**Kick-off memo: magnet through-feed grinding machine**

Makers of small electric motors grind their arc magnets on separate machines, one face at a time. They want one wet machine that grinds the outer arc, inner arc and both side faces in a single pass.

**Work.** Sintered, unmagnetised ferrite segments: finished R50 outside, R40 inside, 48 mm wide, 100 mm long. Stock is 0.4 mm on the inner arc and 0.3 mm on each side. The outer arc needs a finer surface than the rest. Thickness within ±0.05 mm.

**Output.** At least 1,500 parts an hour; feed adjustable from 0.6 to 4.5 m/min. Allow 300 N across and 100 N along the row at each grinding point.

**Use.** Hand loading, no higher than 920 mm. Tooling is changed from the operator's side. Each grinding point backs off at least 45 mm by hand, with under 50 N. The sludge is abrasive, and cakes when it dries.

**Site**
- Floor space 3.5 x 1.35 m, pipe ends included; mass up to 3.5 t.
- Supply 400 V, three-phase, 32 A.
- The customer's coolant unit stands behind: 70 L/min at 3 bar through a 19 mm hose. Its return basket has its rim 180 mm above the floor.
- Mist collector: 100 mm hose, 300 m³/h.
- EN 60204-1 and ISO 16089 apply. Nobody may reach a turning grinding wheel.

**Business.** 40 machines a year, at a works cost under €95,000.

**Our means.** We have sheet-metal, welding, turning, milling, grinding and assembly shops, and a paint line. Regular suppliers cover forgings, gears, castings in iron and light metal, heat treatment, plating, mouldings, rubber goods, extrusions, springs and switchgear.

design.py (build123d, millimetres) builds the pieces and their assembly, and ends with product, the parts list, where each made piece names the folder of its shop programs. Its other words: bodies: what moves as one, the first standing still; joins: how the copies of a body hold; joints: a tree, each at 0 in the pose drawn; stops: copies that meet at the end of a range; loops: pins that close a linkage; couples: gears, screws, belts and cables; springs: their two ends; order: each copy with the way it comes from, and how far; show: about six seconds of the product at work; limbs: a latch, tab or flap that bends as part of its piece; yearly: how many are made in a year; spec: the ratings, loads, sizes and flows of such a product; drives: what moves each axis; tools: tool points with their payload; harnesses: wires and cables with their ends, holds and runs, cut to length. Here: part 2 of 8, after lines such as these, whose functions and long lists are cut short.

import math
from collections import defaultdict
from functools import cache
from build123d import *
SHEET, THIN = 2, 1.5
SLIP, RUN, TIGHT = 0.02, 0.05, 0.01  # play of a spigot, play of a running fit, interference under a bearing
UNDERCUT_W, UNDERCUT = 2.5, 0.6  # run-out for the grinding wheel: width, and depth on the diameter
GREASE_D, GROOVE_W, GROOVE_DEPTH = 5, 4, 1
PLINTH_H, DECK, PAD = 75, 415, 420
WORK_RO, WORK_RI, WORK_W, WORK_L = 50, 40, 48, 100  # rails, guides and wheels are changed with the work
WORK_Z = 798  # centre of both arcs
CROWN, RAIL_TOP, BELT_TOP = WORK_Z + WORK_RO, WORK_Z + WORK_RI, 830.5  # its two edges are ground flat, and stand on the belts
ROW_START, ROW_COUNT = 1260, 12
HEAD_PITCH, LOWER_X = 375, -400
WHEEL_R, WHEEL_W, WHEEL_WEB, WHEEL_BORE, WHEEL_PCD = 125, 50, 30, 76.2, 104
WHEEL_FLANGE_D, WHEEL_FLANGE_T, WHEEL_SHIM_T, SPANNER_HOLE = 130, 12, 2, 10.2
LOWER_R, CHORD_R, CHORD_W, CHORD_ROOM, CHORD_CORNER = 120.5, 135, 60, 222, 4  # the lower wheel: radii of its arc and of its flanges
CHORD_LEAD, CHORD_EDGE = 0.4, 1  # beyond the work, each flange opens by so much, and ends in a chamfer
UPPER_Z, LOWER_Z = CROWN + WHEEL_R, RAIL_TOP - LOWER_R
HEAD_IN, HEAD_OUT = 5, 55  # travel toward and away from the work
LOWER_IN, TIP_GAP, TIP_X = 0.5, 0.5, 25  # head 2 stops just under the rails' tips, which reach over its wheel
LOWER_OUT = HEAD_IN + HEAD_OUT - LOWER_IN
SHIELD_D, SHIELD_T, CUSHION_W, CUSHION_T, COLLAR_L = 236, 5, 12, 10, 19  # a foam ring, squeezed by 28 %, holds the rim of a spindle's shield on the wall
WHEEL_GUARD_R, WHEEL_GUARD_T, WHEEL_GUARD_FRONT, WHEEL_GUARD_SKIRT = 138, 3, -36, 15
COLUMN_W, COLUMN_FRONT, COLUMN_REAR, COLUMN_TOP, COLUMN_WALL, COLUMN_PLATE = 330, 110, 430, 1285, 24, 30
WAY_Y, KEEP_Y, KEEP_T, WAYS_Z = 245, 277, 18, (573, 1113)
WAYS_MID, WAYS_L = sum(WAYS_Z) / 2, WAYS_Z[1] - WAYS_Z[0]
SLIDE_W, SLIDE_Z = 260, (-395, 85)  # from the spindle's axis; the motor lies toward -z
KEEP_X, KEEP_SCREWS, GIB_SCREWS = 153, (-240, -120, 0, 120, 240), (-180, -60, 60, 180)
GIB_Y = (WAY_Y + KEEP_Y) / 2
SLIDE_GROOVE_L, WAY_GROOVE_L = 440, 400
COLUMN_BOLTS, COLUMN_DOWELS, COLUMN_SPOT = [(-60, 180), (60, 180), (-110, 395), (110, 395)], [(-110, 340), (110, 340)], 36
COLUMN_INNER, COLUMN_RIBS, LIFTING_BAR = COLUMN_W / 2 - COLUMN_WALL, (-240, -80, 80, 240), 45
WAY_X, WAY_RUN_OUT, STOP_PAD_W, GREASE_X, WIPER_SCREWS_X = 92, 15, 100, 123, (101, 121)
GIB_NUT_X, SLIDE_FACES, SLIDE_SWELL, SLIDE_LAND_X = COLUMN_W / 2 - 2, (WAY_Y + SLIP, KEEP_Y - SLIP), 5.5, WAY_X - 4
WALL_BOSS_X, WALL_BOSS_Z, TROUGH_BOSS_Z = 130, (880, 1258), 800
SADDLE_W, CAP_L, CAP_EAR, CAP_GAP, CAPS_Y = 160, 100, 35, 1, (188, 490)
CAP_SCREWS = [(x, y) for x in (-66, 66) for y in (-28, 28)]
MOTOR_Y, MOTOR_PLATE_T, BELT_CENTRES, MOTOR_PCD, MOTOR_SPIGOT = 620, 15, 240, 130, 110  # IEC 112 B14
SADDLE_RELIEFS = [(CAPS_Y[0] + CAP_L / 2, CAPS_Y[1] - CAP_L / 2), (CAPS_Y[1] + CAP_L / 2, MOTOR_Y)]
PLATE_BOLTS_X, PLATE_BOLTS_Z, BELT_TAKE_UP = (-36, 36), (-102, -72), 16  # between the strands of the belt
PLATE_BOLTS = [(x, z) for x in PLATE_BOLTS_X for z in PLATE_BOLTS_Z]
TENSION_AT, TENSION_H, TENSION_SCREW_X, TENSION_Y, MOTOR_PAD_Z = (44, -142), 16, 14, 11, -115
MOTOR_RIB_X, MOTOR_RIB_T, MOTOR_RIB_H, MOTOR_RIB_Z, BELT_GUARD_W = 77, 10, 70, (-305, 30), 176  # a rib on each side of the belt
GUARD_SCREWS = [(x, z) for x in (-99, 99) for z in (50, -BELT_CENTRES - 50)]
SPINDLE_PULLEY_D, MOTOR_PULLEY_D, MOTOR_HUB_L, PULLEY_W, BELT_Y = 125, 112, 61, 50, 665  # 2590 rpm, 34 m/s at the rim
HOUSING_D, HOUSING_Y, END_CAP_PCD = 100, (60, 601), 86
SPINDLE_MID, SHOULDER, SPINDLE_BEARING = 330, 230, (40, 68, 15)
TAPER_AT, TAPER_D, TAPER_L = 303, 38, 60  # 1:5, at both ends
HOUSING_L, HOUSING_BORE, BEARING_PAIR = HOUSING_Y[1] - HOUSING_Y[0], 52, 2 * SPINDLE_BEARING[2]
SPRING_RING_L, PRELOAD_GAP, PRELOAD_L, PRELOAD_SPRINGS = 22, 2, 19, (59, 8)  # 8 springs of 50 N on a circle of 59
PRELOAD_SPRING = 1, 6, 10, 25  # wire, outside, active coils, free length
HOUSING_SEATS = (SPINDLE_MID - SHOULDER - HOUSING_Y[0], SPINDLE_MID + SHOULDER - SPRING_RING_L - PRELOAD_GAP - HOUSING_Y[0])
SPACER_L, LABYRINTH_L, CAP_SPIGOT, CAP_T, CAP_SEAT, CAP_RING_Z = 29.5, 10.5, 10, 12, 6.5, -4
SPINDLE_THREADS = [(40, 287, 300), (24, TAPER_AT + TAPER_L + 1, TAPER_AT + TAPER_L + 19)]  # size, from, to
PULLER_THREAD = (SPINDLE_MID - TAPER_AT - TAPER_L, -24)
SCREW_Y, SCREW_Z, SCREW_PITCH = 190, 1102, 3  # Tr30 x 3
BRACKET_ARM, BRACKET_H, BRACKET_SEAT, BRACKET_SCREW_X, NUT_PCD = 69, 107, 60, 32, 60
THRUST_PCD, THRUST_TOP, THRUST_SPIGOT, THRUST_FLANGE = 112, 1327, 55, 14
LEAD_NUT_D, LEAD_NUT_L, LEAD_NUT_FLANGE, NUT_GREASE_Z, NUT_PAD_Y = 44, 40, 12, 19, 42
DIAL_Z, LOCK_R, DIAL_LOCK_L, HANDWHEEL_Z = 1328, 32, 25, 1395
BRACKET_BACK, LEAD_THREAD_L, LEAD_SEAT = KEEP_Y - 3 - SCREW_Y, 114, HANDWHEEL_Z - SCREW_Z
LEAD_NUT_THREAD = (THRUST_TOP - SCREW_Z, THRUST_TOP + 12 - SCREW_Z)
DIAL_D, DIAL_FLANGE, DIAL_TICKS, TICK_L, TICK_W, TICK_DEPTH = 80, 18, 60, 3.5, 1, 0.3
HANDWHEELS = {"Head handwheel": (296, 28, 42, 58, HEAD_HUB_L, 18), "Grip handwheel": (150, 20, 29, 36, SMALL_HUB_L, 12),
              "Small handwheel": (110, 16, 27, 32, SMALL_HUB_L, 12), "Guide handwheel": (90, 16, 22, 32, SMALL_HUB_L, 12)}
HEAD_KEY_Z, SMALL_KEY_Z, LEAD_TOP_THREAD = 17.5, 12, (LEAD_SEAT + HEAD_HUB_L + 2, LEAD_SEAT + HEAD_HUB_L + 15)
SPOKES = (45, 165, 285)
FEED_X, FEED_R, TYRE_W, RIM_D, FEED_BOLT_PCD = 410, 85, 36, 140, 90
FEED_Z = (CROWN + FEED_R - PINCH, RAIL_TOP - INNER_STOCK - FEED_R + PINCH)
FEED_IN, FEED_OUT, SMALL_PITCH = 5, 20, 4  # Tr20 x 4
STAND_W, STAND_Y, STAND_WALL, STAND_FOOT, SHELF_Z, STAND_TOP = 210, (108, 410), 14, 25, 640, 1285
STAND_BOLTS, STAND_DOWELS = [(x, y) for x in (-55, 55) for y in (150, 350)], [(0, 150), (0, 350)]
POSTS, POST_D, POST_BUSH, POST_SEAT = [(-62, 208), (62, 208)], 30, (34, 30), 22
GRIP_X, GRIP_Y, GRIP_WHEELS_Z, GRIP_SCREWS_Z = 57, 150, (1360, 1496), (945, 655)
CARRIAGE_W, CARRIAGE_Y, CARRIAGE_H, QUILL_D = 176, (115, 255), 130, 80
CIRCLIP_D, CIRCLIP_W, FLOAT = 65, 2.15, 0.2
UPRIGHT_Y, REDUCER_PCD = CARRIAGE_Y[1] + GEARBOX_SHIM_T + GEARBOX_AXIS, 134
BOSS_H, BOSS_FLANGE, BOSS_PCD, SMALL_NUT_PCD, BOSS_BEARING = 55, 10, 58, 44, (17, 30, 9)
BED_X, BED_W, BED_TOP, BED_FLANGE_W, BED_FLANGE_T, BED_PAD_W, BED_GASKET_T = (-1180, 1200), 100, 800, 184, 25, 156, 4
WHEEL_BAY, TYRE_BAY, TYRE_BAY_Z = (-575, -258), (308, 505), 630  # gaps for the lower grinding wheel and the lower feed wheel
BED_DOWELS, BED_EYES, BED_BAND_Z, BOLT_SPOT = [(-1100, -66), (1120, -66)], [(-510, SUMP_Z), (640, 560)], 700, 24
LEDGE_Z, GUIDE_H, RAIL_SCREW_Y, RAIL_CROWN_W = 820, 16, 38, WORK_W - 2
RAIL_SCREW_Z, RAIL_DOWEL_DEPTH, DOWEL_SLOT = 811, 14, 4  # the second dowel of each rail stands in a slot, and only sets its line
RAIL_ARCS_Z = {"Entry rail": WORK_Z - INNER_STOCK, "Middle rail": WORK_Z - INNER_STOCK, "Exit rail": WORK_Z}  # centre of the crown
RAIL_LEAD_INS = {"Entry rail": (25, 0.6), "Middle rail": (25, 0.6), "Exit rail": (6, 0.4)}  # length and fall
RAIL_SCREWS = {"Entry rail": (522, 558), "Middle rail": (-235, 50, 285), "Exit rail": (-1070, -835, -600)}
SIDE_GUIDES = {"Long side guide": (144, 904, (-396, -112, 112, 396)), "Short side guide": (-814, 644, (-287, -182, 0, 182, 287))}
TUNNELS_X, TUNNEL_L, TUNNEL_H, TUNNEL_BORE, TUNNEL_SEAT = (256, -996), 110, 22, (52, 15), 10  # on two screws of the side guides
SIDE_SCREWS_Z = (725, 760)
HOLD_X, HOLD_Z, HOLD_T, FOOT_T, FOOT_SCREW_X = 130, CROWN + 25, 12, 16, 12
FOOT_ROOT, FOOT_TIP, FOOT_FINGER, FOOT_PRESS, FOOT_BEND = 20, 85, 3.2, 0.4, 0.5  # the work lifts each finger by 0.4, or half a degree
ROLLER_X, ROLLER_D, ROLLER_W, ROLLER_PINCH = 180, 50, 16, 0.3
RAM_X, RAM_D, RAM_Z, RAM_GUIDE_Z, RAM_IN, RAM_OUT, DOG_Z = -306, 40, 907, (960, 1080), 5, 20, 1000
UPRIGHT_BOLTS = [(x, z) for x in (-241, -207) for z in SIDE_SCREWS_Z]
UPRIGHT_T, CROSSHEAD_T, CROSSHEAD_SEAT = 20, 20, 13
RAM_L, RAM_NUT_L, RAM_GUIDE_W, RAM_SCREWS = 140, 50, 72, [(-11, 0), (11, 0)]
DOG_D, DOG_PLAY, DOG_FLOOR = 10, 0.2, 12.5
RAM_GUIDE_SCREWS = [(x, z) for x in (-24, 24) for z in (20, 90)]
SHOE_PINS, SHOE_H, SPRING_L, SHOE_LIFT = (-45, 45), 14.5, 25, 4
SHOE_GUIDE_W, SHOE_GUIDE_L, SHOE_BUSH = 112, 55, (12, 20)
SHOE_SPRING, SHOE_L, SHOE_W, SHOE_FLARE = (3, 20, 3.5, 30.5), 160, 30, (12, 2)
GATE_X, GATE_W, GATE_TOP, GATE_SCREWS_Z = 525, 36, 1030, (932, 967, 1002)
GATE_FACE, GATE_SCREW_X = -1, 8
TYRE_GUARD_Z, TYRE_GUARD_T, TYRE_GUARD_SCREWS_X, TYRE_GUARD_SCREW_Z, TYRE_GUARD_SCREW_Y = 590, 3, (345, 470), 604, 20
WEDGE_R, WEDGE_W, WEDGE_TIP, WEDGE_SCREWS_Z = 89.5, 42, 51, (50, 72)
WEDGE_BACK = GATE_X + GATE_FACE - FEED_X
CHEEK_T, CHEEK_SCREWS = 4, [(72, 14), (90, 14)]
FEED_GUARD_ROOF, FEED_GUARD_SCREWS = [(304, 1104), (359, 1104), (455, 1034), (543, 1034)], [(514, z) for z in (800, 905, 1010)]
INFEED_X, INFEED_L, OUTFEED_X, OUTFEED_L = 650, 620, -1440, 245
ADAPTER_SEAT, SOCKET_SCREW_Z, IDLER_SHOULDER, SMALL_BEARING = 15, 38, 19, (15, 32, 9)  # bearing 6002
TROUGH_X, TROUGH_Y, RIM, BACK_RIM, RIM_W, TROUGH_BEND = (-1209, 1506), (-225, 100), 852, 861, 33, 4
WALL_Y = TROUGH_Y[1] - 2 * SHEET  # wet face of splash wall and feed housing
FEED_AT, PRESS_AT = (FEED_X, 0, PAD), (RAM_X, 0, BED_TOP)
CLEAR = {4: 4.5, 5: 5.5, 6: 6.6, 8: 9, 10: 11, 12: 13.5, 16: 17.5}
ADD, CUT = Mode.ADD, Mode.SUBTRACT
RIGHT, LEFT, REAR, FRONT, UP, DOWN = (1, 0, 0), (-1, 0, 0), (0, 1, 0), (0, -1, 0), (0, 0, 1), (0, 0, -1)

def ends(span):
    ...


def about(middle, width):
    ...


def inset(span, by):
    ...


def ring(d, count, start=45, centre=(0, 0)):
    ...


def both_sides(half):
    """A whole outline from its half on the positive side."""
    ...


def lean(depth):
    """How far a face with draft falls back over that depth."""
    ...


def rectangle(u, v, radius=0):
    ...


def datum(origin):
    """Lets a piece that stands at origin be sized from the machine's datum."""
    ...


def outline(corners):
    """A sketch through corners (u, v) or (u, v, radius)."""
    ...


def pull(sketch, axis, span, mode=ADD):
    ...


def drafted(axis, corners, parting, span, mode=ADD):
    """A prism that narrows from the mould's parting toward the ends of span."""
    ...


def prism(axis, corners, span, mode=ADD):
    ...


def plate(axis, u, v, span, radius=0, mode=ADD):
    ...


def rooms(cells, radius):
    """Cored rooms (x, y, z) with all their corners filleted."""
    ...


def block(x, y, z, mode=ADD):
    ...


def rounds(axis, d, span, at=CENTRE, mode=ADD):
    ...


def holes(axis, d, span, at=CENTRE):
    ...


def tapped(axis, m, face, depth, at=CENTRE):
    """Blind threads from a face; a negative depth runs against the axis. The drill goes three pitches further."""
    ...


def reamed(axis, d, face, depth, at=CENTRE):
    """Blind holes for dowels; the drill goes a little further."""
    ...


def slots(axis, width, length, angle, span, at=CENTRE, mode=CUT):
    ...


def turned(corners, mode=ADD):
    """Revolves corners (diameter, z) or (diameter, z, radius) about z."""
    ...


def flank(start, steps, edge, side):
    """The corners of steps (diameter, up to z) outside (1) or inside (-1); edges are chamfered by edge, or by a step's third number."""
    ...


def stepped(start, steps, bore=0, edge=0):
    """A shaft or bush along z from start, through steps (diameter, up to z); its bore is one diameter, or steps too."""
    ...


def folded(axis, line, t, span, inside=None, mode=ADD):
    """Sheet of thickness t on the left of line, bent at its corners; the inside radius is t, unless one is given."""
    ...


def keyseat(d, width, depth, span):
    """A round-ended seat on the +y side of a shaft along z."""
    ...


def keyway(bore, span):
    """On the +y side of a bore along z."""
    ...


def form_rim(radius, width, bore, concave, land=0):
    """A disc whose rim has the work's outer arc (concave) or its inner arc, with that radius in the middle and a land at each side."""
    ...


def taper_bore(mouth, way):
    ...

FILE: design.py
def wheel_room(radius):
    with BuildPart() as part:
        form_rim(radius, WORK_W, WHEEL_BORE, concave=False)
    return part.part


def rail(name):
    """A rail with the work's inner arc for a crown, between two hollows that clear wheels or belts. The crown falls toward the coming work."""
    screws, (left, right), centre = RAIL_SCREWS[name], RAIL_HOLLOWS[name], RAIL_ARCS_Z[name]
    span = (left[0] + left[3], right[0] - right[3])
    at = [(x, y) for x in screws for y in (-RAIL_SCREW_Y, RAIL_SCREW_Y)]
    with BuildSketch() as section:
        with Locations((0, centre)):
            Circle(WORK_RI)
        with Locations((0, BED_TOP)):
            Rectangle(RAIL_CROWN_W, WORK_RO, align=(Align.CENTER, Align.MIN), mode=Mode.INTERSECT)
            Rectangle(BED_W, LEDGE_Z - BED_TOP, align=(Align.CENTER, Align.MIN))
    with BuildPart() as part, datum((screws[0], 0, BED_TOP)):
        pull(section.sketch, "x", span)
        (run, fall), tip = RAIL_LEAD_INS[name], span[1]
        lead_in = outline([(tip - 2 * run, WORK_RI + fall), (tip, WORK_RI - fall), (tip, WORK_RI + fall)])
        add(Pos(0, 0, centre) * revolve(Rot(45, 0, 0) * lead_in, Axis.X, 90, mode=Mode.PRIVATE), mode=CUT)
        for x, z, radius, _ in (left, right):
            if x == LOWER_X:  # the tip follows the wheel's arc, and the ledges leave room for its flanges
                add(Pos(x, 0, z) * Rot(90, 0, 0) * wheel_room(radius), mode=CUT)
                for side in (-1, 1):
                    plate("z", about(x, CHORD_ROOM), (side * RAIL_CROWN_W / 2, side * BED_W), (BED_TOP, LEDGE_Z), CHORD_CORNER, CUT)
            else:
                holes("y", 2 * radius, BED_W, [(x, z)])
        holes("z", CLEAR[8], (BED_TOP, LEDGE_Z), at)
        holes("z", 15, (RAIL_SCREW_Z, LEDGE_Z), at)
        fixed, free = sorted((screws[0], screws[-1]), key=lambda x: abs(x - LOWER_X))
        reamed("z", 8 + SLIP, BED_TOP, 12, [(fixed, 0)])
        slots("z", 8 + SLIP, DOWEL_SLOT, 0, (BED_TOP, BED_TOP + 12), [(free, 0)])
        guide_screws = [middle + x for middle, _, row in SIDE_GUIDES.values() for x in row if span[0] < middle + x < span[1]]
        holes("z", 6, (BED_TOP, LEDGE_Z), [(x, y) for x in guide_screws for y in (-RAIL_SCREW_Y, RAIL_SCREW_Y)])
    return part.part


# Hollows: x and z of the centre, radius, distance to the rail's tip
FEED_HOLLOW = (FEED_X, FEED_Z[1] + FEED_IN, FEED_R + 2, 39)
WHEEL_HOLLOW, BELT_HOLLOW = (LOWER_X, LOWER_Z + LOWER_IN, LOWER_R + TIP_GAP, TIP_X), (718, 127, 47)
RAIL_HOLLOWS = {"Entry rail": (FEED_HOLLOW, (INFEED_X + 23, *BELT_HOLLOW)), "Middle rail": (WHEEL_HOLLOW, FEED_HOLLOW),
                "Exit rail": ((OUTFEED_X + OUTFEED_L - 23, *BELT_HOLLOW), WHEEL_HOLLOW)}


def make_entry_rail():
    return rail("Entry rail")


def make_middle_rail():
    return rail("Middle rail")


def make_exit_rail():
    return rail("Exit rail")


def side_guide_plan(name):
    """With a lead-in at each end."""
    half, face = SIDE_GUIDES[name][1] / 2, WORK_W / 2 + 0.2 - RAIL_SCREW_Y
    return both_sides([(half - 15, face), (half, face + 2), (half, face + 25)])


def side_guide(name):
    with BuildPart() as part:
        prism("z", side_guide_plan(name), (0, GUIDE_H))
        slots("z", CLEAR[6], 6, 90, (0, GUIDE_H), [(x, 0) for x in SIDE_GUIDES[name][2]])
    return part.part


def make_long_side_guide():
    return side_guide("Long side guide")


def make_short_side_guide():
    return side_guide("Short side guide")


def make_tunnel():  # the work passes through it into or out of the hood, and fingers stay far from the wheels
    screws, (width, height) = [(0, y) for y in (-RAIL_SCREW_Y, RAIL_SCREW_Y)], TUNNEL_BORE
    with BuildPart() as part:
        plate("z", TUNNEL_L, BED_W, (0, TUNNEL_H), 3)
        block(TUNNEL_L, width, (0, height), CUT)
        holes("z", CLEAR[6], (0, TUNNEL_H), screws)
        holes("z", 11, (TUNNEL_SEAT, TUNNEL_H), screws)
    return part.part


def make_magnet():
    """The row of segments, end to end toward -x, at their finished size."""
    length = ROW_COUNT * WORK_L
    crowns = [corner for k in range(ROW_COUNT) for corner in ((-WORK_L * k, WORK_RO - 2), (-WORK_L * k - 2, WORK_RO), (-WORK_L * (k + 1) + 2, WORK_RO))]
    with BuildPart() as part:
        revolve(outline([*crowns, (-length, WORK_RO - 2), (-length, WORK_RI), (0, WORK_RI)]), Axis.X, 180)
        block((-length, 0), WORK_W, (BELT_TOP - WORK_Z, 2 * WORK_RO), Mode.INTERSECT)
    return part.part


# ---------------------------------------------------------------- Hold-downs and gate

def make_hold_down_bracket():
    low, high = (z - HOLD_Z for z in SIDE_SCREWS_Z)
    with BuildPart() as part:
        plate("y", 40, (low - 22, 12), (-HOLD_T, 0), 4)
        slots("y", CLEAR[8], high - low + 16, 90, (-HOLD_T, 0), [(0, (low + high) / 2)])
        holes("y", CLEAR[6], (-HOLD_T, 0), [(x, 0) for x in (-FOOT_SCREW_X, 0, FOOT_SCREW_X)])
    return part.part


def make_presser_foot():
    """A spring finger of about 120 N/mm that reaches under the wheel. The two of a head stand less than a blank's length apart."""
    sole, heel, knee = CROWN - FOOT_PRESS - HOLD_Z, FOOT_TIP - 11, FOOT_TIP - 27
    under = [(-FOOT_ROOT, -7.5), (14, -7.5, 10), (knee, sole + 2), (heel, sole), (FOOT_TIP - 3.5, sole), (FOOT_TIP, sole + 0.9)]
    over = [(FOOT_TIP, sole + 2.5), (knee, sole + 2 + FOOT_FINGER, 10), (FOOT_ROOT, FOOT_FINGER - 9.7, 9), (FOOT_ROOT, 7.5), (-FOOT_ROOT, 7.5)]
    with BuildPart() as part:
        prism("y", under + over, FOOT_T)
        holes("y", 6, FOOT_T, ring(2 * FOOT_SCREW_X, 2, 0))
    return part.part


def make_foot_arm():
    span = (-BED_W / 2, -FOOT_T / 2)
    with BuildPart() as part:
        block(40, span, 15)
        holes("y", CLEAR[6], span, ring(2 * FOOT_SCREW_X, 2, 0))
    return part.part


def make_roller_stud():
    shoulder, end = (BED_W - ROLLER_W) / 2, (BED_W + ROLLER_W) / 2 - FLOAT
    with BuildPart() as part:
        stepped(0, [(20, shoulder), (10 - UNDERCUT, shoulder + 2), (10 - SLIP, end)], edge=0.5)
        tapped("z", 6, 0, 15)
        tapped("z", 6, end, -13)
    return part.part


def make_pressure_upright():
    left, right = inset((UPRIGHT_BOLTS[0][0], UPRIGHT_BOLTS[-1][0]), -17)
    low, high = RAM_GUIDE_Z
    thick = (-BED_W / 2 - UPRIGHT_T, -BED_W / 2)
    with BuildPart() as part, datum(PRESS_AT):
        prism("y", [(left, 705, 5), (right, 705, 5), (right, high, 50), (RAM_X - 38, high, 5), (RAM_X - 38, low, 5), (left, low - 70, 30)], thick)
        holes("y", CLEAR[10], thick, UPRIGHT_BOLTS)
        holes("y", CLEAR[8], thick, [(RAM_X + x, low + z) for x, z in RAM_GUIDE_SCREWS])
    return part.part


def make_ram_guide():
    height = RAM_GUIDE_Z[1] - RAM_GUIDE_Z[0]
    with BuildPart() as part:
        block(RAM_GUIDE_W, (-BED_W / 2, RAM_GUIDE_W / 2), (0, height))
        holes("z", RAM_D, (0, height))
        chamfer(part.edges().filter_by(GeomType.CIRCLE), 1)
        tapped("y", 8, -BED_W / 2, 18, RAM_GUIDE_SCREWS)
        tapped("z", 6, height, -13, ring(BOSS_PCD, 4))
        for m, side in ((DOG_D, 1), (6, -1)):  # dog screw, grease nipple
            holes("x", m, (0, side * RAM_GUIDE_W), [(0, DOG_Z - RAM_GUIDE_Z[0])])
    return part.part


def make_pressure_ram():
    """Its own nut, Tr20 x 4. A dog screw in the slot keeps it from turning and ends its travel."""
    with BuildPart() as part:
        stepped(0, [(RAM_D - RUN, RAM_L)], edge=1)
        holes("z", 20, (RAM_L - RAM_NUT_L, RAM_L))
        holes("z", 21, (RAM_L - 62, RAM_L - RAM_NUT_L))
        holes("z", 16, (RAM_L - 66, RAM_L))
        slots("x", DOG_D + DOG_PLAY, RAM_IN + RAM_OUT - DOG_PLAY, 90, (DOG_FLOOR, RAM_D), [(0, DOG_Z - RAM_Z + (RAM_IN - RAM_OUT) / 2)])
        tapped("z", 6, 0, 14, RAM_SCREWS)
    return part.part


def make_crosshead():  # each pin of the shoe slides in two bushes that stand far apart
    ram, top = [(RAM_X - LOWER_X + x, y) for x, y in RAM_SCREWS], SHOE_GUIDE_L - CROSSHEAD_T
    (left, shoulder), right = ends(SHOE_GUIDE_W), RAM_X - LOWER_X + 24
    with BuildPart() as part:
        prism("y", [(left, -CROSSHEAD_T), (right, -CROSSHEAD_T, 3), (right, 0, 3), (shoulder, 0, 10), (shoulder, top, 2), (left, top, 2)], 36)
        holes("z", SHOE_BUSH[0], (-CROSSHEAD_T, top), [(x, 0) for x in SHOE_PINS])
        holes("z", CLEAR[6], (-CROSSHEAD_T, 0), ram)
        holes("z", 11, (-CROSSHEAD_T, -CROSSHEAD_SEAT), ram)
    return part.part


# The shoe's sole has the work's outer arc, flared at both ends: x, radius
SHOE_SOLE = both_sides([(SHOE_L / 2, WORK_RO + SHOE_FLARE[1]), (SHOE_L / 2 - SHOE_FLARE[0], WORK_RO)])


def make_pressure_shoe():
    with BuildPart() as part:
        block(SHOE_L, SHOE_W, (-2, SHOE_H))
        block(40, SHOE_W, (SHOE_H, SHOE_H + SPRING_L - SHOE_LIFT))
        sole = outline([(SHOE_L / 2, 0), *SHOE_SOLE, (-SHOE_L / 2, 0)])
        revolve(Pos(0, 0, -WORK_RO) * sole, Axis((0, 0, -WORK_RO), RIGHT), mode=CUT)
        holes("z", 8, (-2, SHOE_H), [(x, 0) for x in SHOE_PINS])
    return part.part


def coil_spring(wire, outer, length):
    return make_ring(outer - 2 * wire, outer, length)


def make_shoe_spring():  # 225 N at rest and 245 N on the work
    return coil_spring(*SHOE_SPRING[:2], SPRING_L)


def make_gate_post():
    with BuildPart() as part:
        plate("y", GATE_W, (SIDE_SCREWS_Z[0] - 20 - CROWN, GATE_TOP - CROWN), (-HOLD_T, 0), 3)
        holes("y", CLEAR[8], (-HOLD_T, 0), [(0, z - CROWN) for z in SIDE_SCREWS_Z])
        slots("y", CLEAR[8], 12, 90, (-HOLD_T, 0), [(GATE_SCREW_X, z - CROWN) for z in GATE_SCREWS_Z])
        holes("y", 6, (-HOLD_T, 0), [(x - GATE_X, z - CROWN) for x, z in FEED_GUARD_SCREWS])
    return part.part


def make_gate():
    """Stops a blank that stands too high, and carries the wedge that fills the upper tyre's nip."""
    top, back = GATE_TOP - CROWN - 4, GATE_W / 2
    with BuildPart() as part:
        prism("y", [(GATE_FACE, 2), (25, 2), (42, 7), (42, 22), (back, 36, 10), (back, top), (GATE_FACE, top)], (-BED_W / 2, 25))
        block((GATE_FACE, 8), (-BED_W / 2, -WORK_W / 2 - 3), (-8, 10))  # shuts the gap over the front side guide
        tapped("y", 8, -BED_W / 2, 18, [(GATE_SCREW_X, z - CROWN) for z in GATE_SCREWS_Z])
        holes("x", CLEAR[6], (GATE_FACE, back), [(0, z) for z in WEDGE_SCREWS_Z])
    return part.part


def make_nip_wedge():
    axis = FEED_Z[0] - CROWN
    with BuildPart() as part:
        block((WEDGE_TIP, WEDGE_BACK), WEDGE_W, (2, axis))
        holes("y", 2 * WEDGE_R, WEDGE_W, [(0, axis - FEED_IN)])
        tapped("x", 6, WEDGE_BACK, -18, [(0, z) for z in WEDGE_SCREWS_Z])
        for side in (-1, 1):
            tapped("y", 6, side * WEDGE_W / 2, -side * 14, CHEEK_SCREWS)
    return part.part


def make_nip_cheek():  # shuts the nip at each side, 3 from the tyre
    with BuildPart() as part:
        prism("y", [(-25, -2, 3), (WEDGE_BACK - 1, -2, 3), (WEDGE_BACK - 1, 32, 3), (60, 32, 10), (30, 13, 10), (-25, 13, 3)], CHEEK_T)
        holes("y", CLEAR[6], CHEEK_T, CHEEK_SCREWS)
    return part.part


def make_front_tyre_guard():  # shuts the lower feed wheel's bay up to the side guide
    thick = (-BED_W / 2 - TYRE_GUARD_T, -BED_W / 2)
    with BuildPart() as part, datum(FEED_AT):
        plate("y", TYRE_BAY, (TYRE_GUARD_Z, LEDGE_Z - 1), thick, 4)
        holes("y", CLEAR[6], thick, [(x, TYRE_GUARD_SCREW_Z) for x in TYRE_GUARD_SCREWS_X])
        slots("y", 6, 150, 0, thick, [(sum(TYRE_BAY) / 2, TYRE_BAY_Z + 2)])  # lets the coolant out
    return part.part


def make_rear_tyre_guard():  # stands in the bay; the quill passes through its slot
    back, (left, right), shoulder = BED_W / 2 - 4, inset(TYRE_BAY, 2), BED_TOP - 1
    thick, crest = (back - SHEET, back), [(FEED_X + x, z) for x, z in both_sides([(74, shoulder), (59, LEDGE_Z - 1)])]
    with BuildPart() as part, datum(FEED_AT):
        folded("x", [(TYRE_GUARD_SCREW_Y - 10, TYRE_BAY_Z), (back, TYRE_BAY_Z), (back, shoulder)], SHEET, inset(TYRE_BAY, 15))
        prism("y", [(left, TYRE_BAY_Z + 9, 4), (right, TYRE_BAY_Z + 9, 4), (right, shoulder), *crest, (left, shoulder)], thick)
        slots("y", QUILL_D + 4, FEED_IN + FEED_OUT, 90, thick, [(FEED_X, FEED_Z[1] + (FEED_IN - FEED_OUT) / 2)])
        holes("z", CLEAR[6], (TYRE_BAY_Z, TYRE_BAY_Z + SHEET), [(x, TYRE_GUARD_SCREW_Y) for x in TYRE_GUARD_SCREWS_X])
    return part.part


# ---------------------------------------------------------------- Grinding head

WALL_BOSSES = [(x, z) for x in (-WALL_BOSS_X, WALL_BOSS_X) for z in WALL_BOSS_Z]
TROUGH_BOSSES = [(x, TROUGH_BOSS_Z) for x in (-WALL_BOSS_X, WALL_BOSS_X)]
# What the cutter sweeps over each way
WAY_POCKETS = [rectangle(x, (WAYS_Z[0] - WAY_RUN_OUT + 2, WAYS_Z[1] + 2 * WAY_RUN_OUT), 10) for x in ((-SLIDE_W / 2, 12 - WAY_X), (WAY_X - 12, COLUMN_INNER))]


@cache
def column_casting():
    """An iron channel with box ways on its open rear side, ribbed to the front wall. It is drawn from the sand along y."""
    half, front, ways_front = COLUMN_W / 2, COLUMN_FRONT + 22, WAY_Y - 25
    foot, roof, ledge = PAD + COLUMN_PLATE - 3, COLUMN_TOP - COLUMN_PLATE, WAYS_Z[0] - WAY_RUN_OUT
    rear, ways_top, ribs = lean(COLUMN_REAR - KEEP_Y), WAYS_Z[1] + WAY_RUN_OUT, [WAYS_MID + z for z in COLUMN_RIBS]
    with BuildPart() as core:
        prism("z", both_sides([(COLUMN_INNER + rear, COLUMN_REAR), (COLUMN_INNER - lean(KEEP_Y - front), front)]), (foot, roof))
        fillet(core.edges() - core.faces().sort_by(Axis.Y)[-1].edges(), 10)
    with BuildPart() as part, datum((0, 0, PAD)):
        prism("z", both_sides([(half - lean(KEEP_Y - COLUMN_FRONT), COLUMN_FRONT, 8), (half, KEEP_Y), (half - rear, COLUMN_REAR)]), (PAD, COLUMN_TOP))
        prism("x", [(KEEP_Y, COLUMN_TOP), (KEEP_Y, ledge), (COLUMN_REAR, foot + 12), (COLUMN_REAR, COLUMN_TOP)], COLUMN_W, CUT)
        add(core.part, mode=CUT)
        for side in (-1, 1):
            land = (side * WAY_X, side * (COLUMN_INNER + 5))
            block(land, (ways_front, WAY_Y), (WAYS_Z[0], ways_top))
            block(land, (front - 1, ways_front), inset((ribs[0], ribs[-1]), -8))
            rooms([((0, side * (COLUMN_INNER - 3)), (front + 1, ways_front), inset(bay, 8)) for bay in zip(ribs, ribs[1:])], 8)
        block((-COLUMN_INNER - 5, -SLIDE_W / 2), (WAY_Y, KEEP_Y), (WAYS_Z[0], ways_top))
        block(2 * COLUMN_INNER + 10, (ways_front, KEEP_Y), (ledge - 25, ledge))
        block(STOP_PAD_W, (ways_front, KEEP_Y), (ledge, WAYS_Z[0]))  # the slide's lower stop
        slots("y", HOUSING_D + 12, UPPER_Z + HEAD_OUT - LOWER_Z + LOWER_OUT, 90, (COLUMN_FRONT, front), [(0, WAYS_MID)])
        rounds("y", 24, (WALL_Y + SHEET, COLUMN_FRONT), WALL_BOSSES)
        rounds("y", 24, (TROUGH_Y[1], COLUMN_FRONT), TROUGH_BOSSES)
        rounds("z", COLUMN_SPOT, (foot, PAD + COLUMN_PLATE), COLUMN_BOLTS)
    return part.part


def make_column():
    foot, roof = PAD + COLUMN_PLATE, COLUMN_TOP - COLUMN_PLATE
    gib_screws = [(GIB_Y, WAYS_MID + z) for z in GIB_SCREWS]
    with BuildPart() as part:
        add(column_casting())
        with datum((0, 0, PAD)):
            for pocket in WAY_POCKETS:
                prism("y", pocket, (WAY_Y, COLUMN_REAR), CUT)
            holes("x", LIFTING_BAR, COLUMN_W, [(SCREW_Y, roof - 60)])
            tapped("y", 6, WALL_Y + SHEET, 15, WALL_BOSSES)
            tapped("y", 6, TROUGH_Y[1], 15, TROUGH_BOSSES)
            holes("z", CLEAR[16], (PAD, foot), COLUMN_BOLTS)
            holes("z", 10, (PAD, foot + 10), COLUMN_DOWELS)
            tapped("y", 10, KEEP_Y, -20, [(x, WAYS_MID + z) for x in (-KEEP_X, KEEP_X) for z in KEEP_SCREWS])
            holes("x", 8, (COLUMN_INNER, COLUMN_W), gib_screws)
            holes("x", 20, (GIB_NUT_X, COLUMN_W), gib_screws)
            holes("z", THRUST_SPIGOT, (roof, COLUMN_TOP), [(0, SCREW_Y)])
            tapped("z", 8, COLUMN_TOP, -19, ring(THRUST_PCD, 4, centre=(0, SCREW_Y)))
    return part.part


def slide_casting():
    """Plate, saddle for the spindle and pad for the motor in one casting, parted on x = 0. Head 2 has it upside down."""
    half, nose, web = SADDLE_W / 2, CAPS_Y[0] - CAP_L / 2, inset((WAY_Y, KEEP_Y), -SLIDE_SWELL)
    with BuildPart() as part:
        prism("y", [(0, -73), (40, -72, 10), (half, -38, 10), (half, 0), (-half, 0), (-half, -38, 10), (-40, -72, 10)], (nose, MOTOR_Y))
        rib = [(KEEP_Y, -60), (KEEP_Y, MOTOR_PAD_Z - 25), (KEEP_Y + 25, MOTOR_PAD_Z, 20), (MOTOR_Y, MOTOR_PAD_Z), (MOTOR_Y, -60)]
        prism("x", rib, 20)
        prism("y", both_sides([(18, -60), (18, -72.6), (10, -72.8, 6), (10, -90)]), (KEEP_Y, MOTOR_Y))
        prism("z", [(0, MOTOR_Y - 32), (half, MOTOR_Y - 32 + lean(half), 6), (half, MOTOR_Y), (-half, MOTOR_Y), (-half, MOTOR_Y - 32 + lean(half), 6)], (MOTOR_PAD_Z, 0))
        edge = inset(web, lean(SLIDE_W / 2))
        prism("z", [(0, web[0]), *[(SLIDE_W / 2, y) for y in edge], (0, web[1]), *[(-SLIDE_W / 2, y) for y in edge[::-1]]], SLIDE_Z)
        for relief in SADDLE_RELIEFS:
            holes("y", HOUSING_D + 6, relief)
        holes("y", 130, web, [(0, -BELT_CENTRES)])  # air for the motor's fan, and a place for the sling
    return part.part


def make_slide():
    """Grease comes from the keep strips, and passes through the plate to the front faces and the edges."""
    (front, rear), middle = SLIDE_FACES, sum(SLIDE_Z) / 2
    passages = [(x, middle) for x in (-GREASE_X, GREASE_X)]
    with BuildPart() as part:
        add(slide_casting())
        for side in (-1, 1):
            for face in ((front - 20, front), (rear, rear + 20)):
                block((side * SLIDE_LAND_X, side * SLIDE_W), face, SLIDE_Z, CUT)
            block((side * (SLIDE_W / 2 - SLIP), side * SLIDE_W), SLIDE_FACES, SLIDE_Z, CUT)
            holes("x", GREASE_D - 2, (side * GREASE_X, side * SLIDE_W), [(GIB_Y, middle)])
        holes("y", GREASE_D, SLIDE_FACES, passages)
        slots("y", GROOVE_W, SLIDE_GROOVE_L, 90, (front, front + GROOVE_DEPTH), passages)
        holes("y", HOUSING_D, (0, MOTOR_Y))
        tapped("z", 10, 0, -20, [(x, cap + y) for cap in CAPS_Y for x, y in CAP_SCREWS])
        tapped("y", 10, MOTOR_Y, -21, PLATE_BOLTS)
        for face, way in zip(SLIDE_Z, (1, -1)):
            tapped("z", 10, face, way * 23, [(side * BRACKET_SCREW_X, GIB_Y) for side in (-1, 1)])
            tapped("z", 5, face, way * 13, [(side * x, GIB_Y) for x in WIPER_SCREWS_X for side in (-1, 1)])
    return part.part


def holder_cap_casting():
    ear, barrel = CAP_EAR + 2, HOUSING_D / 2 + 16
    with BuildSketch() as section:
        Circle(barrel)
        Rectangle(2 * SADDLE_W, 2 * ear)
        fillet(section.vertices().filter_by_position(Axis.X, -barrel, barrel).filter_by_position(Axis.Y, 1, barrel), 5)
    with BuildPart() as part:
        drafted("z", rectangle(SADDLE_W, CAP_L, 8), CAP_GAP, (CAP_GAP, barrel + 1))
        pull(section.sketch, "y", CAP_L + 2, Mode.INTERSECT)
    return part.part


def make_holder_cap():  # stands clear of the saddle, so that it clamps
    with BuildPart() as part:
        add(holder_cap_casting())
        holes("y", HOUSING_D, CAP_L + 2)
        holes("z", CLEAR[10], (0, CAP_EAR), CAP_SCREWS)
        holes("z", 20, (CAP_EAR, HOUSING_D), CAP_SCREWS)
    return part.part


def make_keep_strip():  # a nipple feeds the groove in its face
    nipple = [(GREASE_X - KEEP_X, 0)]
    with BuildPart() as part:
        block((-38, COLUMN_W / 2 - KEEP_X), (0, KEEP_T), WAYS_L)
        holes("y", CLEAR[10], (0, KEEP_T), [(0, z) for z in KEEP_SCREWS])
        slots("y", GROOVE_W, WAY_GROOVE_L, 90, (0, GROOVE_DEPTH), nipple)
        holes("y", GREASE_D, (0, KEEP_T), nipple)
        tapped("y", 6, KEEP_T, -8, nipple)
    return part.part


def make_gib():  # the tips of its screws sit in the dimples
    thick = COLUMN_INNER - SLIDE_W / 2 - 1
    with BuildPart() as part:
        block((0, thick), KEEP_Y - WAY_Y - 0.4, WAYS_L - 2)
        holes("x", 8.2, (thick - 2, thick), [(0, z) for z in GIB_SCREWS])
        slots("x", GROOVE_W, WAY_GROOVE_L, 90, (0, GROOVE_DEPTH))
    return part.part


def nut_bracket_casting():  # parted on x = 0
    near, far, arm = WAY_Y + 1 - SCREW_Y, BRACKET_BACK + 2, BRACKET_ARM - 3
    with BuildPart() as part:
        drafted("x", [(near, -3, 2), (far, -3, 2), (far, BRACKET_H, 6), (-40, BRACKET_H, 6), (-40, arm, 2), (near, arm, 12)], 0, 90)
    return part.part


def make_nut_bracket():  # a nipple in its back greases the nut
    screws, nipple = [(x, GIB_Y - SCREW_Y) for x in (-BRACKET_SCREW_X, BRACKET_SCREW_X)], [(0, BRACKET_ARM + NUT_GREASE_Z)]
    with BuildPart() as part:
        add(nut_bracket_casting())
        block(100, (0, 100), (-10, 0), CUT)
        block(100, (-50, NUT_PAD_Y), (0, BRACKET_ARM), CUT)
        holes("z", LEAD_NUT_D, (BRACKET_ARM, BRACKET_H))
        tapped("z", 6, BRACKET_ARM, 15, ring(NUT_PCD, 4))
        holes("z", CLEAR[10], (0, BRACKET_H), screws)
        holes("z", 18, (BRACKET_SEAT, BRACKET_H), screws)
        holes("y", GREASE_D, (0, BRACKET_BACK), nipple)
        holes("y", 12, (BRACKET_BACK, 100), nipple)
        tapped("y", 6, BRACKET_BACK, -8, nipple)
    return part.part


def make_lead_nut():  # Tr30 x 3; the bracket lies on its flange
    seat, (low, high) = LEAD_NUT_D - SLIP, about(NUT_GREASE_Z, 6)
    with BuildPart() as part:
        stepped(-LEAD_NUT_FLANGE, [(76, 0), (seat - 1, 3, 0), (seat, low), (seat - 3, high), (seat, LEAD_NUT_L)], [(30, LEAD_NUT_L, 0)], 0.5)
        holes("y", GREASE_D - 1, (0, LEAD_NUT_D), [(0, NUT_GREASE_Z)])
        holes("z", CLEAR[6], (-LEAD_NUT_FLANGE, 0), ring(NUT_PCD, 4))
    return part.part


def make_lead_screw():
    """Tr30 x 3, a collar that is the slide's upper stop, journal, M20 x 1.5 for the bearings' nut, the handwheel's seat, M12."""
    collar, (nut, nut_end), (nose, top) = COLUMN_TOP - COLUMN_PLATE - SCREW_Z, LEAD_NUT_THREAD, LEAD_TOP_THREAD
    with BuildPart() as part:
        stepped(0, [(30, LEAD_THREAD_L, 2), (26, LEAD_THREAD_L + 6), (34, collar), (19, collar + 3), (20 - SLIP, nut - 3), (17.6, nut), (20, nut_end, 1.2),
                    (18 - SLIP, nose - 3), (9.4, nose), (12, top, 1.2)], edge=0.5)
        keyseat(18, 6, 3.5, about(LEAD_SEAT + HEAD_KEY_Z, 25))
    return part.part


def make_thrust_housing():
    """Seats two thrust bearings 51104. The notch is the dial's index."""
    low, top, spigot = 1 - COLUMN_PLATE, THRUST_TOP - COLUMN_TOP, THRUST_SPIGOT - SLIP
    with BuildPart() as part:
        stepped(low, [(spigot, -3), (spigot - 1, 0), (130, THRUST_FLANGE), (92, top)], [(35, low + 9), (22, top - 11), (35, top - 4), (40, top)], 0.5)
        holes("z", CLEAR[8], (0, THRUST_FLANGE), ring(THRUST_PCD, 4))
        slots("z", TICK_W, 8, 90, (top - TICK_DEPTH, top), [(0, -44)])
    return part.part

def make_dial():
    """60 ticks of 0.05. A thumb screw through its flange locks it on the thrust housing."""
    top = HANDWHEEL_Z - DIAL_Z
    with BuildSketch() as ticks, PolarLocations(DIAL_D / 2, DIAL_TICKS):
        SlotCenterToCenter(2 * TICK_L, TICK_W)
    with BuildPart() as part:
        stepped(0, [(DIAL_D, DIAL_FLANGE), (44, top)], [(38, 8), (21, 11), (18, top, 0)], 0.5)
        holes("z", 6, (0, DIAL_FLANGE), [(0, LOCK_R)])
        pull(ticks.sketch, "z", (DIAL_FLANGE - TICK_DEPTH, DIAL_FLANGE), CUT)
    return part.part


def handwheel_casting(d, rim, rise, hub, hub_l):
    """Dished, with three spokes; the rim's middle lies rise above the hub's foot."""
    root, tip = spoke_line(d, rim, rise, hub, hub_l)
    with BuildPart() as part:
        turned([(0, 0), (hub - 2 * lean(hub_l), 0), (hub, hub_l), (0, hub_l)])
        with BuildSketch(Plane.XZ), Locations((tip.X, rise)):
            SlotOverall(rim, rim - 1, rotation=90)
        revolve(axis=Axis.Z)
        for angle in SPOKES:
            with BuildSketch(Plane(root.rotate(Axis.Z, angle), z_dir=(tip - root).rotate(Axis.Z, angle))):
                Circle(rim / 3)
            extrude(amount=(tip - root).length)
        fillet(part.edges().filter_by(GeomType.BSPLINE), 3)
    return part.part


def spoke_line(d, rim, rise, hub, hub_l):
    return Vector(hub / 2 - rim / 2, 0, hub_l / 3), Vector((d - rim + 1) / 2, 0, rise)


def handwheel(name):
    *sizes, bore = HANDWHEELS[name]
    hub_l = sizes[-1]
    with BuildPart() as part:
        add(handwheel_casting(*sizes))
        holes("z", bore, (0, hub_l))
        keyway(bore, (0, hub_l))
    return part.part


def make_head_handwheel():
    return handwheel("Head handwheel")


def make_grip_handwheel():
    return handwheel("Grip handwheel")


def make_small_handwheel():
    return handwheel("Small handwheel")


def make_guide_handwheel():
    return handwheel("Guide handwheel")


def make_spindle_shaft(left=False):
    """At each end: seat for two bearings 7008 and their spacer, M40 x 1.5, taper 1:5, M24 x 1.5.

    Running tightens all nuts: the M40 at -z is left-handed, and so are both M24 of the lower spindle, which a groove marks.
    """
    seat, ((_, nut, nut_end), (_, nose, nose_end)) = SPINDLE_BEARING[0] + TIGHT, SPINDLE_THREADS
    small, body = nose - 3, [(48, SHOULDER - 30), (46, SHOULDER - 27)] * left + [(48, SHOULDER)]
    journal = flank(0, [*body, (seat - UNDERCUT, SHOULDER + UNDERCUT_W), (seat, nut - 4), (37.6, nut), (40, nut_end, 1), (TAPER_D, TAPER_AT, 0)], 0.5, 1)
    half = [*journal[2:], (TAPER_D - (small - TAPER_AT) / 5, small), (21.5, small), *flank(nose, [(24, nose_end)], 1.25, 1), (0, nose_end)]
    with BuildPart() as part:
        turned(half + [(d, -z) for d, z in reversed(half)])
    return part.part


def make_left_hand_spindle_shaft():
    return make_spindle_shaft(left=True)


def make_spindle_housing():  # the front pair is fixed; the rear pair floats on the spring ring
    seat, (front, rear) = SPINDLE_BEARING[1], HOUSING_SEATS
    bore = [(seat, front - UNDERCUT_W), (seat + UNDERCUT, front), (60, front + 2, 0), (HOUSING_BORE, rear, 0), (seat + UNDERCUT, rear + UNDERCUT_W), (seat, HOUSING_L)]
    with BuildPart() as part:
        stepped(0, [(HOUSING_D, HOUSING_L)], bore, 1)
        tapped("z", 5, 0, 12, ring(END_CAP_PCD, 4))
        tapped("z", 5, HOUSING_L, -12, ring(END_CAP_PCD, 4))
    return part.part


def make_spring_ring():
    """Its springs stand on the housing's shoulder, and its rim presses on the outer rings of the rear bearings."""
    with BuildPart() as part:
        stepped(0, [(SPINDLE_BEARING[1] - RUN, SPRING_RING_L)], [(50, SPRING_RING_L - 1), (60, SPRING_RING_L)], 0.3)
        holes("z", 6.5, (0, PRELOAD_L - PRELOAD_GAP), ring(*PRELOAD_SPRINGS))
    return part.part


def make_preload_spring():
    return coil_spring(*PRELOAD_SPRING[:2], PRELOAD_L)


def make_bearing_spacer():  # between the inner rings and the labyrinth nut
    with BuildPart() as part:
        stepped(0, [(48, SPACER_L)], SPINDLE_BEARING[0] + RUN, 0.5)
    return part.part


def make_spindle_cap():
    """The fixed half of the labyrinth: a collar under the nut's lip, and two chambers, of which the outer one drains downward."""
    spigot, (low, high), top = SPINDLE_BEARING[1] - RUN, about(CAP_RING_Z, 2.8), CAP_T + 6
    chambers = [(60, 2 - CAP_SPIGOT), (48.6, -4), (54, 0), (48.6, 3.5), (56, 8.5), (48.6, top)]
    with BuildPart() as part:
        stepped(-CAP_SPIGOT, [(spigot, low), (65, high), (spigot, 0), (HOUSING_D - 1, CAP_T), (64, top)], chambers, 0.3)
        holes("y", 4, (-HOUSING_D, -26), [(0, CAP_T / 2)])
        holes("z", CLEAR[5], (0, CAP_T), ring(END_CAP_PCD, 4))
        holes("z", 9.5, (CAP_SEAT, CAP_T), ring(END_CAP_PCD, 4))
    return part.part


def make_labyrinth_nut(left=False):
    """M40 x 1.5. It clamps the inner rings, and its lip flings the coolant off. A groove marks the left-hand thread."""
    rim = [(76, 2), (74, 5)] * left + [(76, LABYRINTH_L)]
    with BuildPart() as part:
        stepped(-6, rim, [(65, 0), (40, LABYRINTH_L, 0)], 0.5)
        holes("z", 6, (LABYRINTH_L - 6, LABYRINTH_L), ring(58, 2, 0))
    return part.part


def make_left_hand_labyrinth_nut():
    return make_labyrinth_nut(left=True)


def make_wheel_hub():
    """Taper 1:5 inside, seat for the wheel bore 76.2 outside. M50 x 1.5 takes the puller."""
    (nose, thread), flange = PULLER_THREAD, WHEEL_WEB / 2 + WHEEL_SHIM_T
    back, seat = nose + TAPER_L, WHEEL_BORE - SLIP
    with BuildPart() as part:
        stepped(nose, [(50, thread), (47.6, thread + 3), (seat, flange - UNDERCUT_W), (seat - 0.2, flange), (WHEEL_FLANGE_D, back)], edge=1)
        taper_bore(back, -1)
        holes("z", 8, (flange, back), ring(WHEEL_PCD, 4))
    return part.part


def make_wheel_shim():  # it goes with its wheel, and is ground to the thickness that centres the wheel's arc on the rail
    with BuildPart() as part:
        stepped(0, [(WHEEL_FLANGE_D, WHEEL_SHIM_T)], WHEEL_BORE + 0.4)
        holes("z", CLEAR[8], (0, WHEEL_SHIM_T), ring(WHEEL_PCD, 4))
    return part.part


def make_wheel_flange():  # a face spanner in its two free holes holds the spindle against nut and puller
    with BuildPart() as part:
        stepped(0, [(WHEEL_FLANGE_D, WHEEL_FLANGE_T)], WHEEL_BORE + 0.1, 1)
        holes("z", CLEAR[8], (0, WHEEL_FLANGE_T), ring(WHEEL_PCD, 4))
        holes("z", SPANNER_HOLE, (0, WHEEL_FLANGE_T), ring(WHEEL_PCD, 2, 0))
    return part.part


def wheel_web():
    for side in (-1, 1):
        web = side * WHEEL_WEB / 2
        turned([(0, web - side), (WHEEL_BORE, web - side), (WHEEL_BORE + 2, web), (190, web), (220, side * CHORD_W / 2), (0, side * CHORD_W / 2)], CUT)
    holes("z", CLEAR[8], WHEEL_WEB, ring(WHEEL_PCD, 4))


def make_outer_arc_wheel():
    """A steel core whose arc is plated with diamond in nickel. The lands beside it are for the dial gauge."""
    with BuildPart() as part:
        form_rim(WHEEL_R, WHEEL_W, WHEEL_BORE, concave=True, land=3)
        wheel_web()
    return part.part


# The inner face of a flange, from the flat for the work's edge outward: radius, distance from the middle
CHORD_FACE = [(BELT_TOP - LOWER_Z, WORK_W / 2), (WHEEL_R, WORK_W / 2), (CHORD_R - CHORD_EDGE, WORK_W / 2 + CHORD_LEAD), (CHORD_R, WORK_W / 2 + CHORD_LEAD + CHORD_EDGE)]


def make_inner_arc_wheel():
    """Its arc runs out into the flats for the work's edges, and its two flanges grind the chord.

    Their tapers spread the side stock over a band 7 wide, loaded little more than the arc; the parallel faces only size the work.
    """
    with BuildPart() as part:
        form_rim(LOWER_R, WORK_W, WHEEL_BORE, concave=False, land=2)
        half = [(2 * r, z) for r, z in CHORD_FACE] + [(2 * CHORD_R, CHORD_W / 2), (WHEEL_BORE, CHORD_W / 2)]
        turned(half + [(d, -z) for d, z in reversed(half)])
        wheel_web()
    return part.part


def crowned(d, hub, middle):
    """A flat-belt pulley with its hub from z = 0 and its face about middle."""
    low, high = about(middle, PULLEY_W)
    turned([(0, 0), (hub - 2, 0), (hub, 1), (hub, low, 3), (d - 1, low, 1), (d, low + 12), (d, high - 12), (d - 1, high, 1), (0, high)])


def make_spindle_pulley():
    with BuildPart() as part:
        crowned(SPINDLE_PULLEY_D, 60, BELT_Y - SPINDLE_MID - TAPER_AT)
        rounds("z", 50, (0, TAPER_L))
        taper_bore(0, 1)
    return part.part


def make_motor_pulley():  # keyed hub 28
    with BuildPart() as part:
        crowned(MOTOR_PULLEY_D, 50, BELT_Y - MOTOR_Y)
        turned([(0, 0), *flank(0, [(28, MOTOR_HUB_L), (44, 70)], 0.5, -1), (0, 70)], CUT)
        keyway(28, (0, MOTOR_HUB_L))
    return part.part


MOTOR_PLATE_OUTLINE, MOTOR_PLATE_BORES = rectangle(220, inset((-BELT_CENTRES, 0), -85), 10), [(96, 0), (MOTOR_SPIGOT, -BELT_CENTRES)]


def make_motor_plate():  # it closes the belt guard; its slots let the jack screw tension the belt
    thick = (0, MOTOR_PLATE_T)
    with BuildPart() as part:
        prism("y", MOTOR_PLATE_OUTLINE, thick)
        for d, z in MOTOR_PLATE_BORES:
            holes("y", d, thick, [(0, z)])
        holes("y", CLEAR[8], thick, ring(MOTOR_PCD, 4, centre=(0, -BELT_CENTRES)))
        slots("y", CLEAR[10], PLATE_BOLTS_Z[1] - PLATE_BOLTS_Z[0] + BELT_TAKE_UP, 90, thick, [(x, sum(PLATE_BOLTS_Z) / 2) for x in PLATE_BOLTS_X])
        holes("y", 6, thick, GUARD_SCREWS)
        holes("y", CLEAR[6], thick, ring(2 * TENSION_SCREW_X, 2, 0, TENSION_AT))
    return part.part


def make_motor_rib():  # two of them make the motor plate a channel, whose first mode lies far above the motor's 48 Hz
    (low, high), toe = MOTOR_RIB_Z, 20
    with BuildPart() as part:
        prism("x", [(0, low), (toe, low, 4), *[(MOTOR_RIB_H, z, 20) for z in inset(MOTOR_RIB_Z, 90)], (toe, high, 4), (0, high)], MOTOR_RIB_T)
    return part.part


def make_tension_block():  # on the motor plate; its jack screw bears under the slide's pad
    with BuildPart() as part:
        block(42, (-20, 0), TENSION_H)
        holes("z", 8, TENSION_H, [(0, -TENSION_Y)])
        tapped("y", 6, 0, -12, ring(2 * TENSION_SCREW_X, 2, 0))
    return part.part


def make_belt_guard():
    low, high, depth, half = -BELT_CENTRES - 75, 75, 85, BELT_GUARD_W / 2
    with BuildPart() as part:
        folded("z", both_sides([(-110, 0), (-half, 0), (-half, depth)]), THIN, inset((low, high), 2 * THIN))
        folded("x", [(0, high), (depth, high), (depth, low), (0, low)], THIN, BELT_GUARD_W - 6)
        holes("y", CLEAR[6], (0, THIN), GUARD_SCREWS)
    return part.part


def guard_arch(radius):
    with BuildSketch(mode=Mode.PRIVATE) as sketch:
        with BuildLine():
            Polyline((radius, 0), (radius, -WHEEL_GUARD_SKIRT), (-radius, -WHEEL_GUARD_SKIRT), (-radius, 0))
            ThreePointArc((-radius, 0), (0, radius), (radius, 0))
        make_face()
    return sketch.sketch


def make_wheel_guard():  # over each upper wheel; it turns the spray down into the trough
    with BuildPart() as part:
        for radius, mode in ((WHEEL_GUARD_R + WHEEL_GUARD_T, ADD), (WHEEL_GUARD_R, CUT)):
            pull(guard_arch(radius), "y", (WHEEL_GUARD_FRONT, HOUSING_Y[0] + WHEEL_GUARD_T), mode)
    return part.part


def make_wheel_guard_back():  # welded to the upper half of a collar on the spindle housing
    thick = (HOUSING_Y[0], HOUSING_Y[0] + WHEEL_GUARD_T)
    with BuildPart() as part:
        pull(guard_arch(WHEEL_GUARD_R), "y", thick)
        holes("y", HOUSING_D + 8, thick)
    return part.part


def splash_shield(d, bore):  # rubber, stretched over a housing; it slides on the wall and seals its slot
    with BuildPart() as part:
        stepped(0, [(d, SHIELD_T)], bore - 2)
    return part.part


def make_spindle_shield():
    return splash_shield(SHIELD_D, HOUSING_D)


def make_shield_disc():  # backs the shield's cushion; it is welded to the upper half of a collar on the spindle housing
    with BuildPart() as part:
        stepped(0, [(SHIELD_D, SHEET)], HOUSING_D + 8)
    return part.part


def make_quill_shield():
    return splash_shield(140, QUILL_D)


def make_upper_quill_shield():
    return splash_shield(170, QUILL_D)


# ---------------------------------------------------------------- Feed unit

def feed_stand_casting():
    """An iron channel, open to the front, with foot, shelf and roof."""
    rear, room_x, room_y = STAND_Y[1], inset(STAND_W, STAND_WALL), (0, STAND_Y[1] - STAND_WALL)
    storeys = [(PAD + STAND_FOOT - 3, SHELF_Z - 30), (SHELF_Z, STAND_TOP - 30)]
    with BuildPart() as part, datum((0, 0, PAD)):
        plate("z", STAND_W, STAND_Y, (PAD, STAND_TOP), 12)
        rooms([(room_x, room_y, z) for z in storeys], 8)
        for z in storeys:
            plate("x", (0, 130), inset(z, 10), STAND_W, 15, CUT)
        plate("x", (190, 350), (1060, 1210), STAND_W, 30, CUT)  # takes the sling
        plate("y", 130, (PAD + 40, SHELF_Z - 50), (rear - STAND_WALL, rear), 20, CUT)  # the way to the foot's screws
        rounds("z", BOLT_SPOT + 4, (PAD, PAD + STAND_FOOT), STAND_BOLTS)
    return part.part


def make_feed_stand():
    screws, foot = [(-GRIP_X, GRIP_Y), (GRIP_X, GRIP_Y)], PAD + STAND_FOOT
    with BuildPart() as part:
        add(feed_stand_casting())
        with datum((0, 0, PAD)):
            holes("z", CLEAR[12], (PAD, foot), STAND_BOLTS)
            holes("z", 10, (PAD, foot + 10), STAND_DOWELS)
            holes("z", POST_D, (SHELF_Z - POST_SEAT, STAND_TOP), POSTS)
            for x, y in POSTS:
                holes("x", 8, (x, math.copysign(STAND_W, x)), [(y, STAND_TOP - 15)])
            holes("z", 32, (STAND_TOP - 40, STAND_TOP), screws)
            tapped("z", 6, STAND_TOP, -13, [p for screw in screws for p in ring(BOSS_PCD, 4, centre=screw)])
            tapped("z", 8, STAND_TOP, -17, ring(REDUCER_PCD, 4, centre=(0, UPRIGHT_Y)))
            holes("z", SMALL_BEARING[1], (SHELF_Z - SMALL_BEARING[2], STAND_TOP), [(0, UPRIGHT_Y)])  # seat for a bearing 6002
            holes("z", 26, (SHELF_Z - 30, SHELF_Z), [(0, UPRIGHT_Y)])
    return part.part


def make_feed_post():
    with BuildPart() as part:
        stepped(0, [(POST_D - RUN, STAND_TOP - SHELF_Z + POST_SEAT)], edge=1.5)
    return part.part
